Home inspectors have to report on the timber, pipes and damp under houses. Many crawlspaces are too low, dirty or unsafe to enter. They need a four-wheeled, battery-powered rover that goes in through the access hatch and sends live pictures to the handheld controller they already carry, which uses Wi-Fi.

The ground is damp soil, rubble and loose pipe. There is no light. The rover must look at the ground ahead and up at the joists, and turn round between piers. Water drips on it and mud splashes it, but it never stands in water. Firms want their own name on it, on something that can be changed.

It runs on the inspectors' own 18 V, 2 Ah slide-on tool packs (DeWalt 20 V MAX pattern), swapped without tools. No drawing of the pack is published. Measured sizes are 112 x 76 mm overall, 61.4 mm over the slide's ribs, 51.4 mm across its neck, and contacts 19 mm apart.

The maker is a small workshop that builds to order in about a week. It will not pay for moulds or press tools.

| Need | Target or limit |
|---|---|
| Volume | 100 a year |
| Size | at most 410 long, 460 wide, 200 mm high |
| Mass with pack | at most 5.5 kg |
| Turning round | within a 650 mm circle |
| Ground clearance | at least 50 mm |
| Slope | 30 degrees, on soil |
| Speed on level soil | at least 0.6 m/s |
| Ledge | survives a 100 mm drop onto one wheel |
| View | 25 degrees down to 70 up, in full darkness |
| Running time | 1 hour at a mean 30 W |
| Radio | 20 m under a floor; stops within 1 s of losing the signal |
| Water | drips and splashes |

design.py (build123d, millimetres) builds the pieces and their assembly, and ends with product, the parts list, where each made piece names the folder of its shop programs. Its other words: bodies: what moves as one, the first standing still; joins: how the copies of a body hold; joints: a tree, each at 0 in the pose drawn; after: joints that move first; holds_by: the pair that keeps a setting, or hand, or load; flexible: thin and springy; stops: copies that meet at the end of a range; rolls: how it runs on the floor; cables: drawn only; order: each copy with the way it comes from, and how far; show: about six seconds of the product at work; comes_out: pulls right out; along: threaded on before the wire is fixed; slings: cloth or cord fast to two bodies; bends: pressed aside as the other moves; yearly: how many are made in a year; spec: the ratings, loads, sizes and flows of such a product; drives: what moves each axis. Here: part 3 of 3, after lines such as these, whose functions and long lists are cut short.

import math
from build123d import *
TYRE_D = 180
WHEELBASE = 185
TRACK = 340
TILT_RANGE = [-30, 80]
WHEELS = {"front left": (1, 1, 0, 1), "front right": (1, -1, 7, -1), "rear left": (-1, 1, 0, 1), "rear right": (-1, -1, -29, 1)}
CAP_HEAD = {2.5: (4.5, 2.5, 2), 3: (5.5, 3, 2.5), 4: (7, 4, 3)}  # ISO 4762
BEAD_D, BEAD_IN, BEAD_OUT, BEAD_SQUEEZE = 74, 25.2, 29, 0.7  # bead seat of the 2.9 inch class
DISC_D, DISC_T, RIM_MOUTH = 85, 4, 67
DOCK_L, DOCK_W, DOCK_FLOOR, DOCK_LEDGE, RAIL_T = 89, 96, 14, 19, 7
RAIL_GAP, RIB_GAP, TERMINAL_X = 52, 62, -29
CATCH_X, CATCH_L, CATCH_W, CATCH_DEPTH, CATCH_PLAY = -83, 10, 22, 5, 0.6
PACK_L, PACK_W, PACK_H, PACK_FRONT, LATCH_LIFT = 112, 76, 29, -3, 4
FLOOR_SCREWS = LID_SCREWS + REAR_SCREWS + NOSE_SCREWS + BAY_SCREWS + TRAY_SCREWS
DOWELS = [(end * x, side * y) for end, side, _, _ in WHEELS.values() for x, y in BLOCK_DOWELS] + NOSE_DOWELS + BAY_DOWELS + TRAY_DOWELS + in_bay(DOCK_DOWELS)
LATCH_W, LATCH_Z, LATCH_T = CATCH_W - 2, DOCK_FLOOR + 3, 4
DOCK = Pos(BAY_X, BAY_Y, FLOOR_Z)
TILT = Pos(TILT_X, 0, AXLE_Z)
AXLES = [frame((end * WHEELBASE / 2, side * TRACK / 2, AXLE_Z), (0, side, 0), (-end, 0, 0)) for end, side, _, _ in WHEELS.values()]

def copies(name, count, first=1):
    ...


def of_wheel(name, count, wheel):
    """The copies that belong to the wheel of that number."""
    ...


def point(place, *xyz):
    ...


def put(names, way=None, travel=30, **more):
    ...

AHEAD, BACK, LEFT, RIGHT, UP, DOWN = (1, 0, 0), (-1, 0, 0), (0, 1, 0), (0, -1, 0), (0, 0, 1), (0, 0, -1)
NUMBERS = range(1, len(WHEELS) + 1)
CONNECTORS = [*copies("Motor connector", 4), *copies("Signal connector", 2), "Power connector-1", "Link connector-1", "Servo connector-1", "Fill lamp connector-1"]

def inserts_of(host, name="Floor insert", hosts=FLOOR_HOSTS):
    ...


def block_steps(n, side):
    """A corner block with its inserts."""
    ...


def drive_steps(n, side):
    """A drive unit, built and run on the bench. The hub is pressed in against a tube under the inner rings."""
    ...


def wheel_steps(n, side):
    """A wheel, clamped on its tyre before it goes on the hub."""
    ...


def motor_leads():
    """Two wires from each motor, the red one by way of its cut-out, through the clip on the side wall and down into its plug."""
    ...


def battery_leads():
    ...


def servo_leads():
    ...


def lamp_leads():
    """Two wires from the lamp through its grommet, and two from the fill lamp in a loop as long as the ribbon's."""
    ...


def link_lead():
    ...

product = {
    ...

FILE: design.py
    "joints": [
        *[{"name": f"{name} wheel", "type": "hinge", "on": "frame", "moves": f"{name} wheel", "at": point(axle, 0, 0, 0), "axis": LEFT} for name, axle in zip(WHEELS, AXLES)],
        {"name": "camera tilt", "type": "hinge", "on": "frame", "moves": "camera", "at": point(TILT, 0, 0, 0), "axis": RIGHT, "range": TILT_RANGE},
        {"name": "battery", "type": "slide", "on": "frame", "moves": "battery", "at": point(DOCK, TERMINAL_X, 0, DOCK_LEDGE), "axis": BACK, "range": [0, DOCK_L + TERMINAL_X],
         "comes_out": True, "after": {"battery latch": LATCH_LIFT}, "holds_by": ["Battery latch-1", "Dock base-1"]},
        {"name": "battery latch", "type": "slide", "on": "battery", "moves": "battery latch", "at": point(DOCK, CATCH_X, 0, LATCH_Z), "axis": UP, "range": [0, LATCH_LIFT], "holds_by": "hand"},
    ],
    "stops": [{"joint": "battery", "at": 0, "between": ["Battery-1", "Dock base-1"]},
              *[{"joint": "battery latch", "at": at, "between": ["Battery latch-1", "Battery-1"]} for at in (0, LATCH_LIFT)]],
    "bends": [list(pair) for pair in zip(copies("Battery contact", 3), copies("Contact blade", 3))],

    # Wheels: 4.4 N m at 5.5 A, held to 2.75 A by the bridges. The lasting 0.98 N m is the gearbox's rating and takes 1.4 A, a quarter of stall;
    "drives": [*[{"joint": f"{name} wheel", "by": [f"Gearmotor-{n}", f"Gearmotor shaft-{n}"], "rated": 0.98, "peak": 2.1, "speed": 456} for n, name in zip(NUMBERS, WHEELS)],
               {"joint": "camera tilt", "by": ["Tilt servo-1", "Tilt servo horn-1"], "rated": 0.07, "peak": 0.2, "speed": 600}],
    "rolls": {"along": AHEAD, "wheels": [[f"{name} wheel", f"Tyre-{n}"] for n, name in zip(NUMBERS, WHEELS)]},
    "slings": [["Camera ribbon-1", "frame", "camera"]],
    # Rails
    #   18 V, 15 A: battery - plus blade - fuse - power switch - XT30 on the drive board; minus blade - XT30. The switch is the stop: it cuts every drive.
    #   5 V, 5 A: the board's converter, which shuts off under 15 V; it feeds computer, servo and both lamps.
    #   3.3 V, 50 mA: the board's regulator, for the motor controller and the bridges' reference.
    # Loads and inputs
    #   Four gearmotors, 12 V by the controller's duty, 2.75 A peak: a DRV8874 each, which reports its current; two 0.75 mm2 wires each to a JST VH.
    #   A bimetal cut-out on each can lies in the red wire. All four are wired alike, and the controller reverses the right pair. Enable low is the brake.
    #   Tilt servo, 5 V 0.8 A, with its potentiometer: pulses from the computer; three wires to a JST XH.
    #   Lamp, 0.6 A: a MOSFET current sink that the computer dims; two wires to a JST XH. Fill lamp, 20 mA: a resistor; two wires over the tilt joint to a JST PH.
    #   Pack thermistor: middle blade, one wire to a JST XH, read with the pack's voltage by the controller.
    #   Computer: 5 V, serial line, servo and lamp by a 12-core lead. Camera: its ribbon.
    #   Only the board's controller reaches the bridges. It brakes 0.5 s after the last command, and cuts a motor that is 2 s at its limit.
    "cables": [*motor_leads(), *battery_leads(), *servo_leads(), *lamp_leads(), link_lead()],
    "order": [
        put("Bottom plate-1"), put(copies("Dock insert", 4), DOWN), put(copies("Dowel", len(DOWELS)), UP),
        {"group": "board", "steps": [put("Drive board-1"), put(CONNECTORS, UP)]},
        {"group": "tray", "steps": [
            put("Board tray-1"), put(inserts_of("Board tray-1"), DOWN), put([*copies("Board insert", 6), *copies("Computer insert", 4)], UP),
            put("@board", UP), put(copies("Board screw", 6), UP), put("Computer-1", UP), put(copies("Computer screw", 4), UP)]},
        *[{"group": f"block {n}", "steps": block_steps(n, side)} for n, (_, side, _, _) in zip(NUMBERS, WHEELS.values())],
        {"group": "bay", "steps": [put("Bay wall-1"), put(inserts_of("Bay wall-1"), DOWN)]},
        {"group": "cradle", "steps": [put("Camera cradle-1"), put(copies("Face insert", 2), AHEAD)]},
        {"group": "camera face", "steps": [put("Camera face-1"), put("Fill lamp-1", BACK), put("Lens seal-1", BACK), put("Camera module-1", BACK), put(copies("Camera screw", 4), BACK)]},
        {"group": "lamp", "steps": [put("Lamp holder-1"), put("Lamp grommet-1", RIGHT), put("LED star-1", AHEAD), put(copies("Star screw", 2), AHEAD), put("Reflector-1", AHEAD)]},
        {"group": "nose", "steps": [
            put("Nose-1"), put(inserts_of("Nose-1"), DOWN), put("@cradle", AHEAD, 50), put(["Tilt servo-1", "Tilt servo horn-1"], LEFT, 45), put(copies("Servo screw", 2), LEFT),
            put("Horn screw-1", RIGHT, 60), put("Pivot pin-1", RIGHT, 15), put("@camera face", AHEAD), put(copies("Face screw", 2), AHEAD), put("Lamp window-1", BACK, 60),
            put("@lamp", BACK, 60), put(copies("Lamp screw", 2), AHEAD)]},
        # All prints go onto their dowels from above; a pad holds them down while the screws go in from below
        put("@tray", UP, 60), *[put(f"@block {n}", UP, 60) for n in NUMBERS], put("@nose", UP, 60), put("@bay", UP, 60),
        put(copies("Floor screw", len(FLOOR_SCREWS)), DOWN),
        {"group": "dock", "steps": [put("Dock base-1"), put(copies("Rail insert", 4), UP), put(copies("Contact blade", 3), UP)]},
        put("@dock", UP, 60), put(copies("Dock screw", 4), UP, 60), put("Lead seal-1", in_place="poured"), put("Dock frame-1", UP, 40), put(copies("Rail screw", 4), UP, 40),
        *[step for n, (_, side, _, _) in zip(NUMBERS, WHEELS.values())
          for step in ({"group": f"drive {n}", "steps": drive_steps(n, side)}, put(f"@drive {n}", (0, side, 0), 70), put(of_wheel("Pod screw", 3, n), (0, side, 0), 50))],
        put("Camera ribbon-1", in_place="threaded"), put("Ribbon seal-1", UP),
        {"group": "lid", "steps": [put("Top plate-1"), put("Logo panel-1", UP), put(copies("Panel screw", 4), UP), put(copies("Panel nut", 4), DOWN), put("Ribbon seal-2", DOWN)]},
        put("@lid", UP), put(copies("Lid screw", 6), UP),
        *[step for n, (_, side, _, _) in zip(NUMBERS, WHEELS.values()) for step in wheel_steps(n, side)],
        put(["Battery-1", "Battery latch-1", *copies("Battery contact", 3)], BACK, 110),
    ],
    "show": [
        {"light": True, "seconds": 0.3},
        {"move": {"roll": 300}, "seconds": 1.5},
        {"move": {"camera tilt": TILT_RANGE[1]}, "seconds": 1},
        {"move": {"camera tilt": TILT_RANGE[0]}, "seconds": 1},
        {"move": {"roll": 0, "camera tilt": 0}, "seconds": 1.5},
        {"move": {"battery latch": LATCH_LIFT}, "seconds": 0.3},
        {"move": {"battery": DOCK_L + TERMINAL_X}, "seconds": 0.8},
    ],
    "spec": {"grams": 4200, "size": [WHEELBASE + TYRE_D, TRACK + 2 * (BEAD_OUT + DISC_T + CAP_HEAD[4][1]), TYRE_D], "volts": 18, "watts": 30, "run_hours": 1, "use": "outdoor"},
}
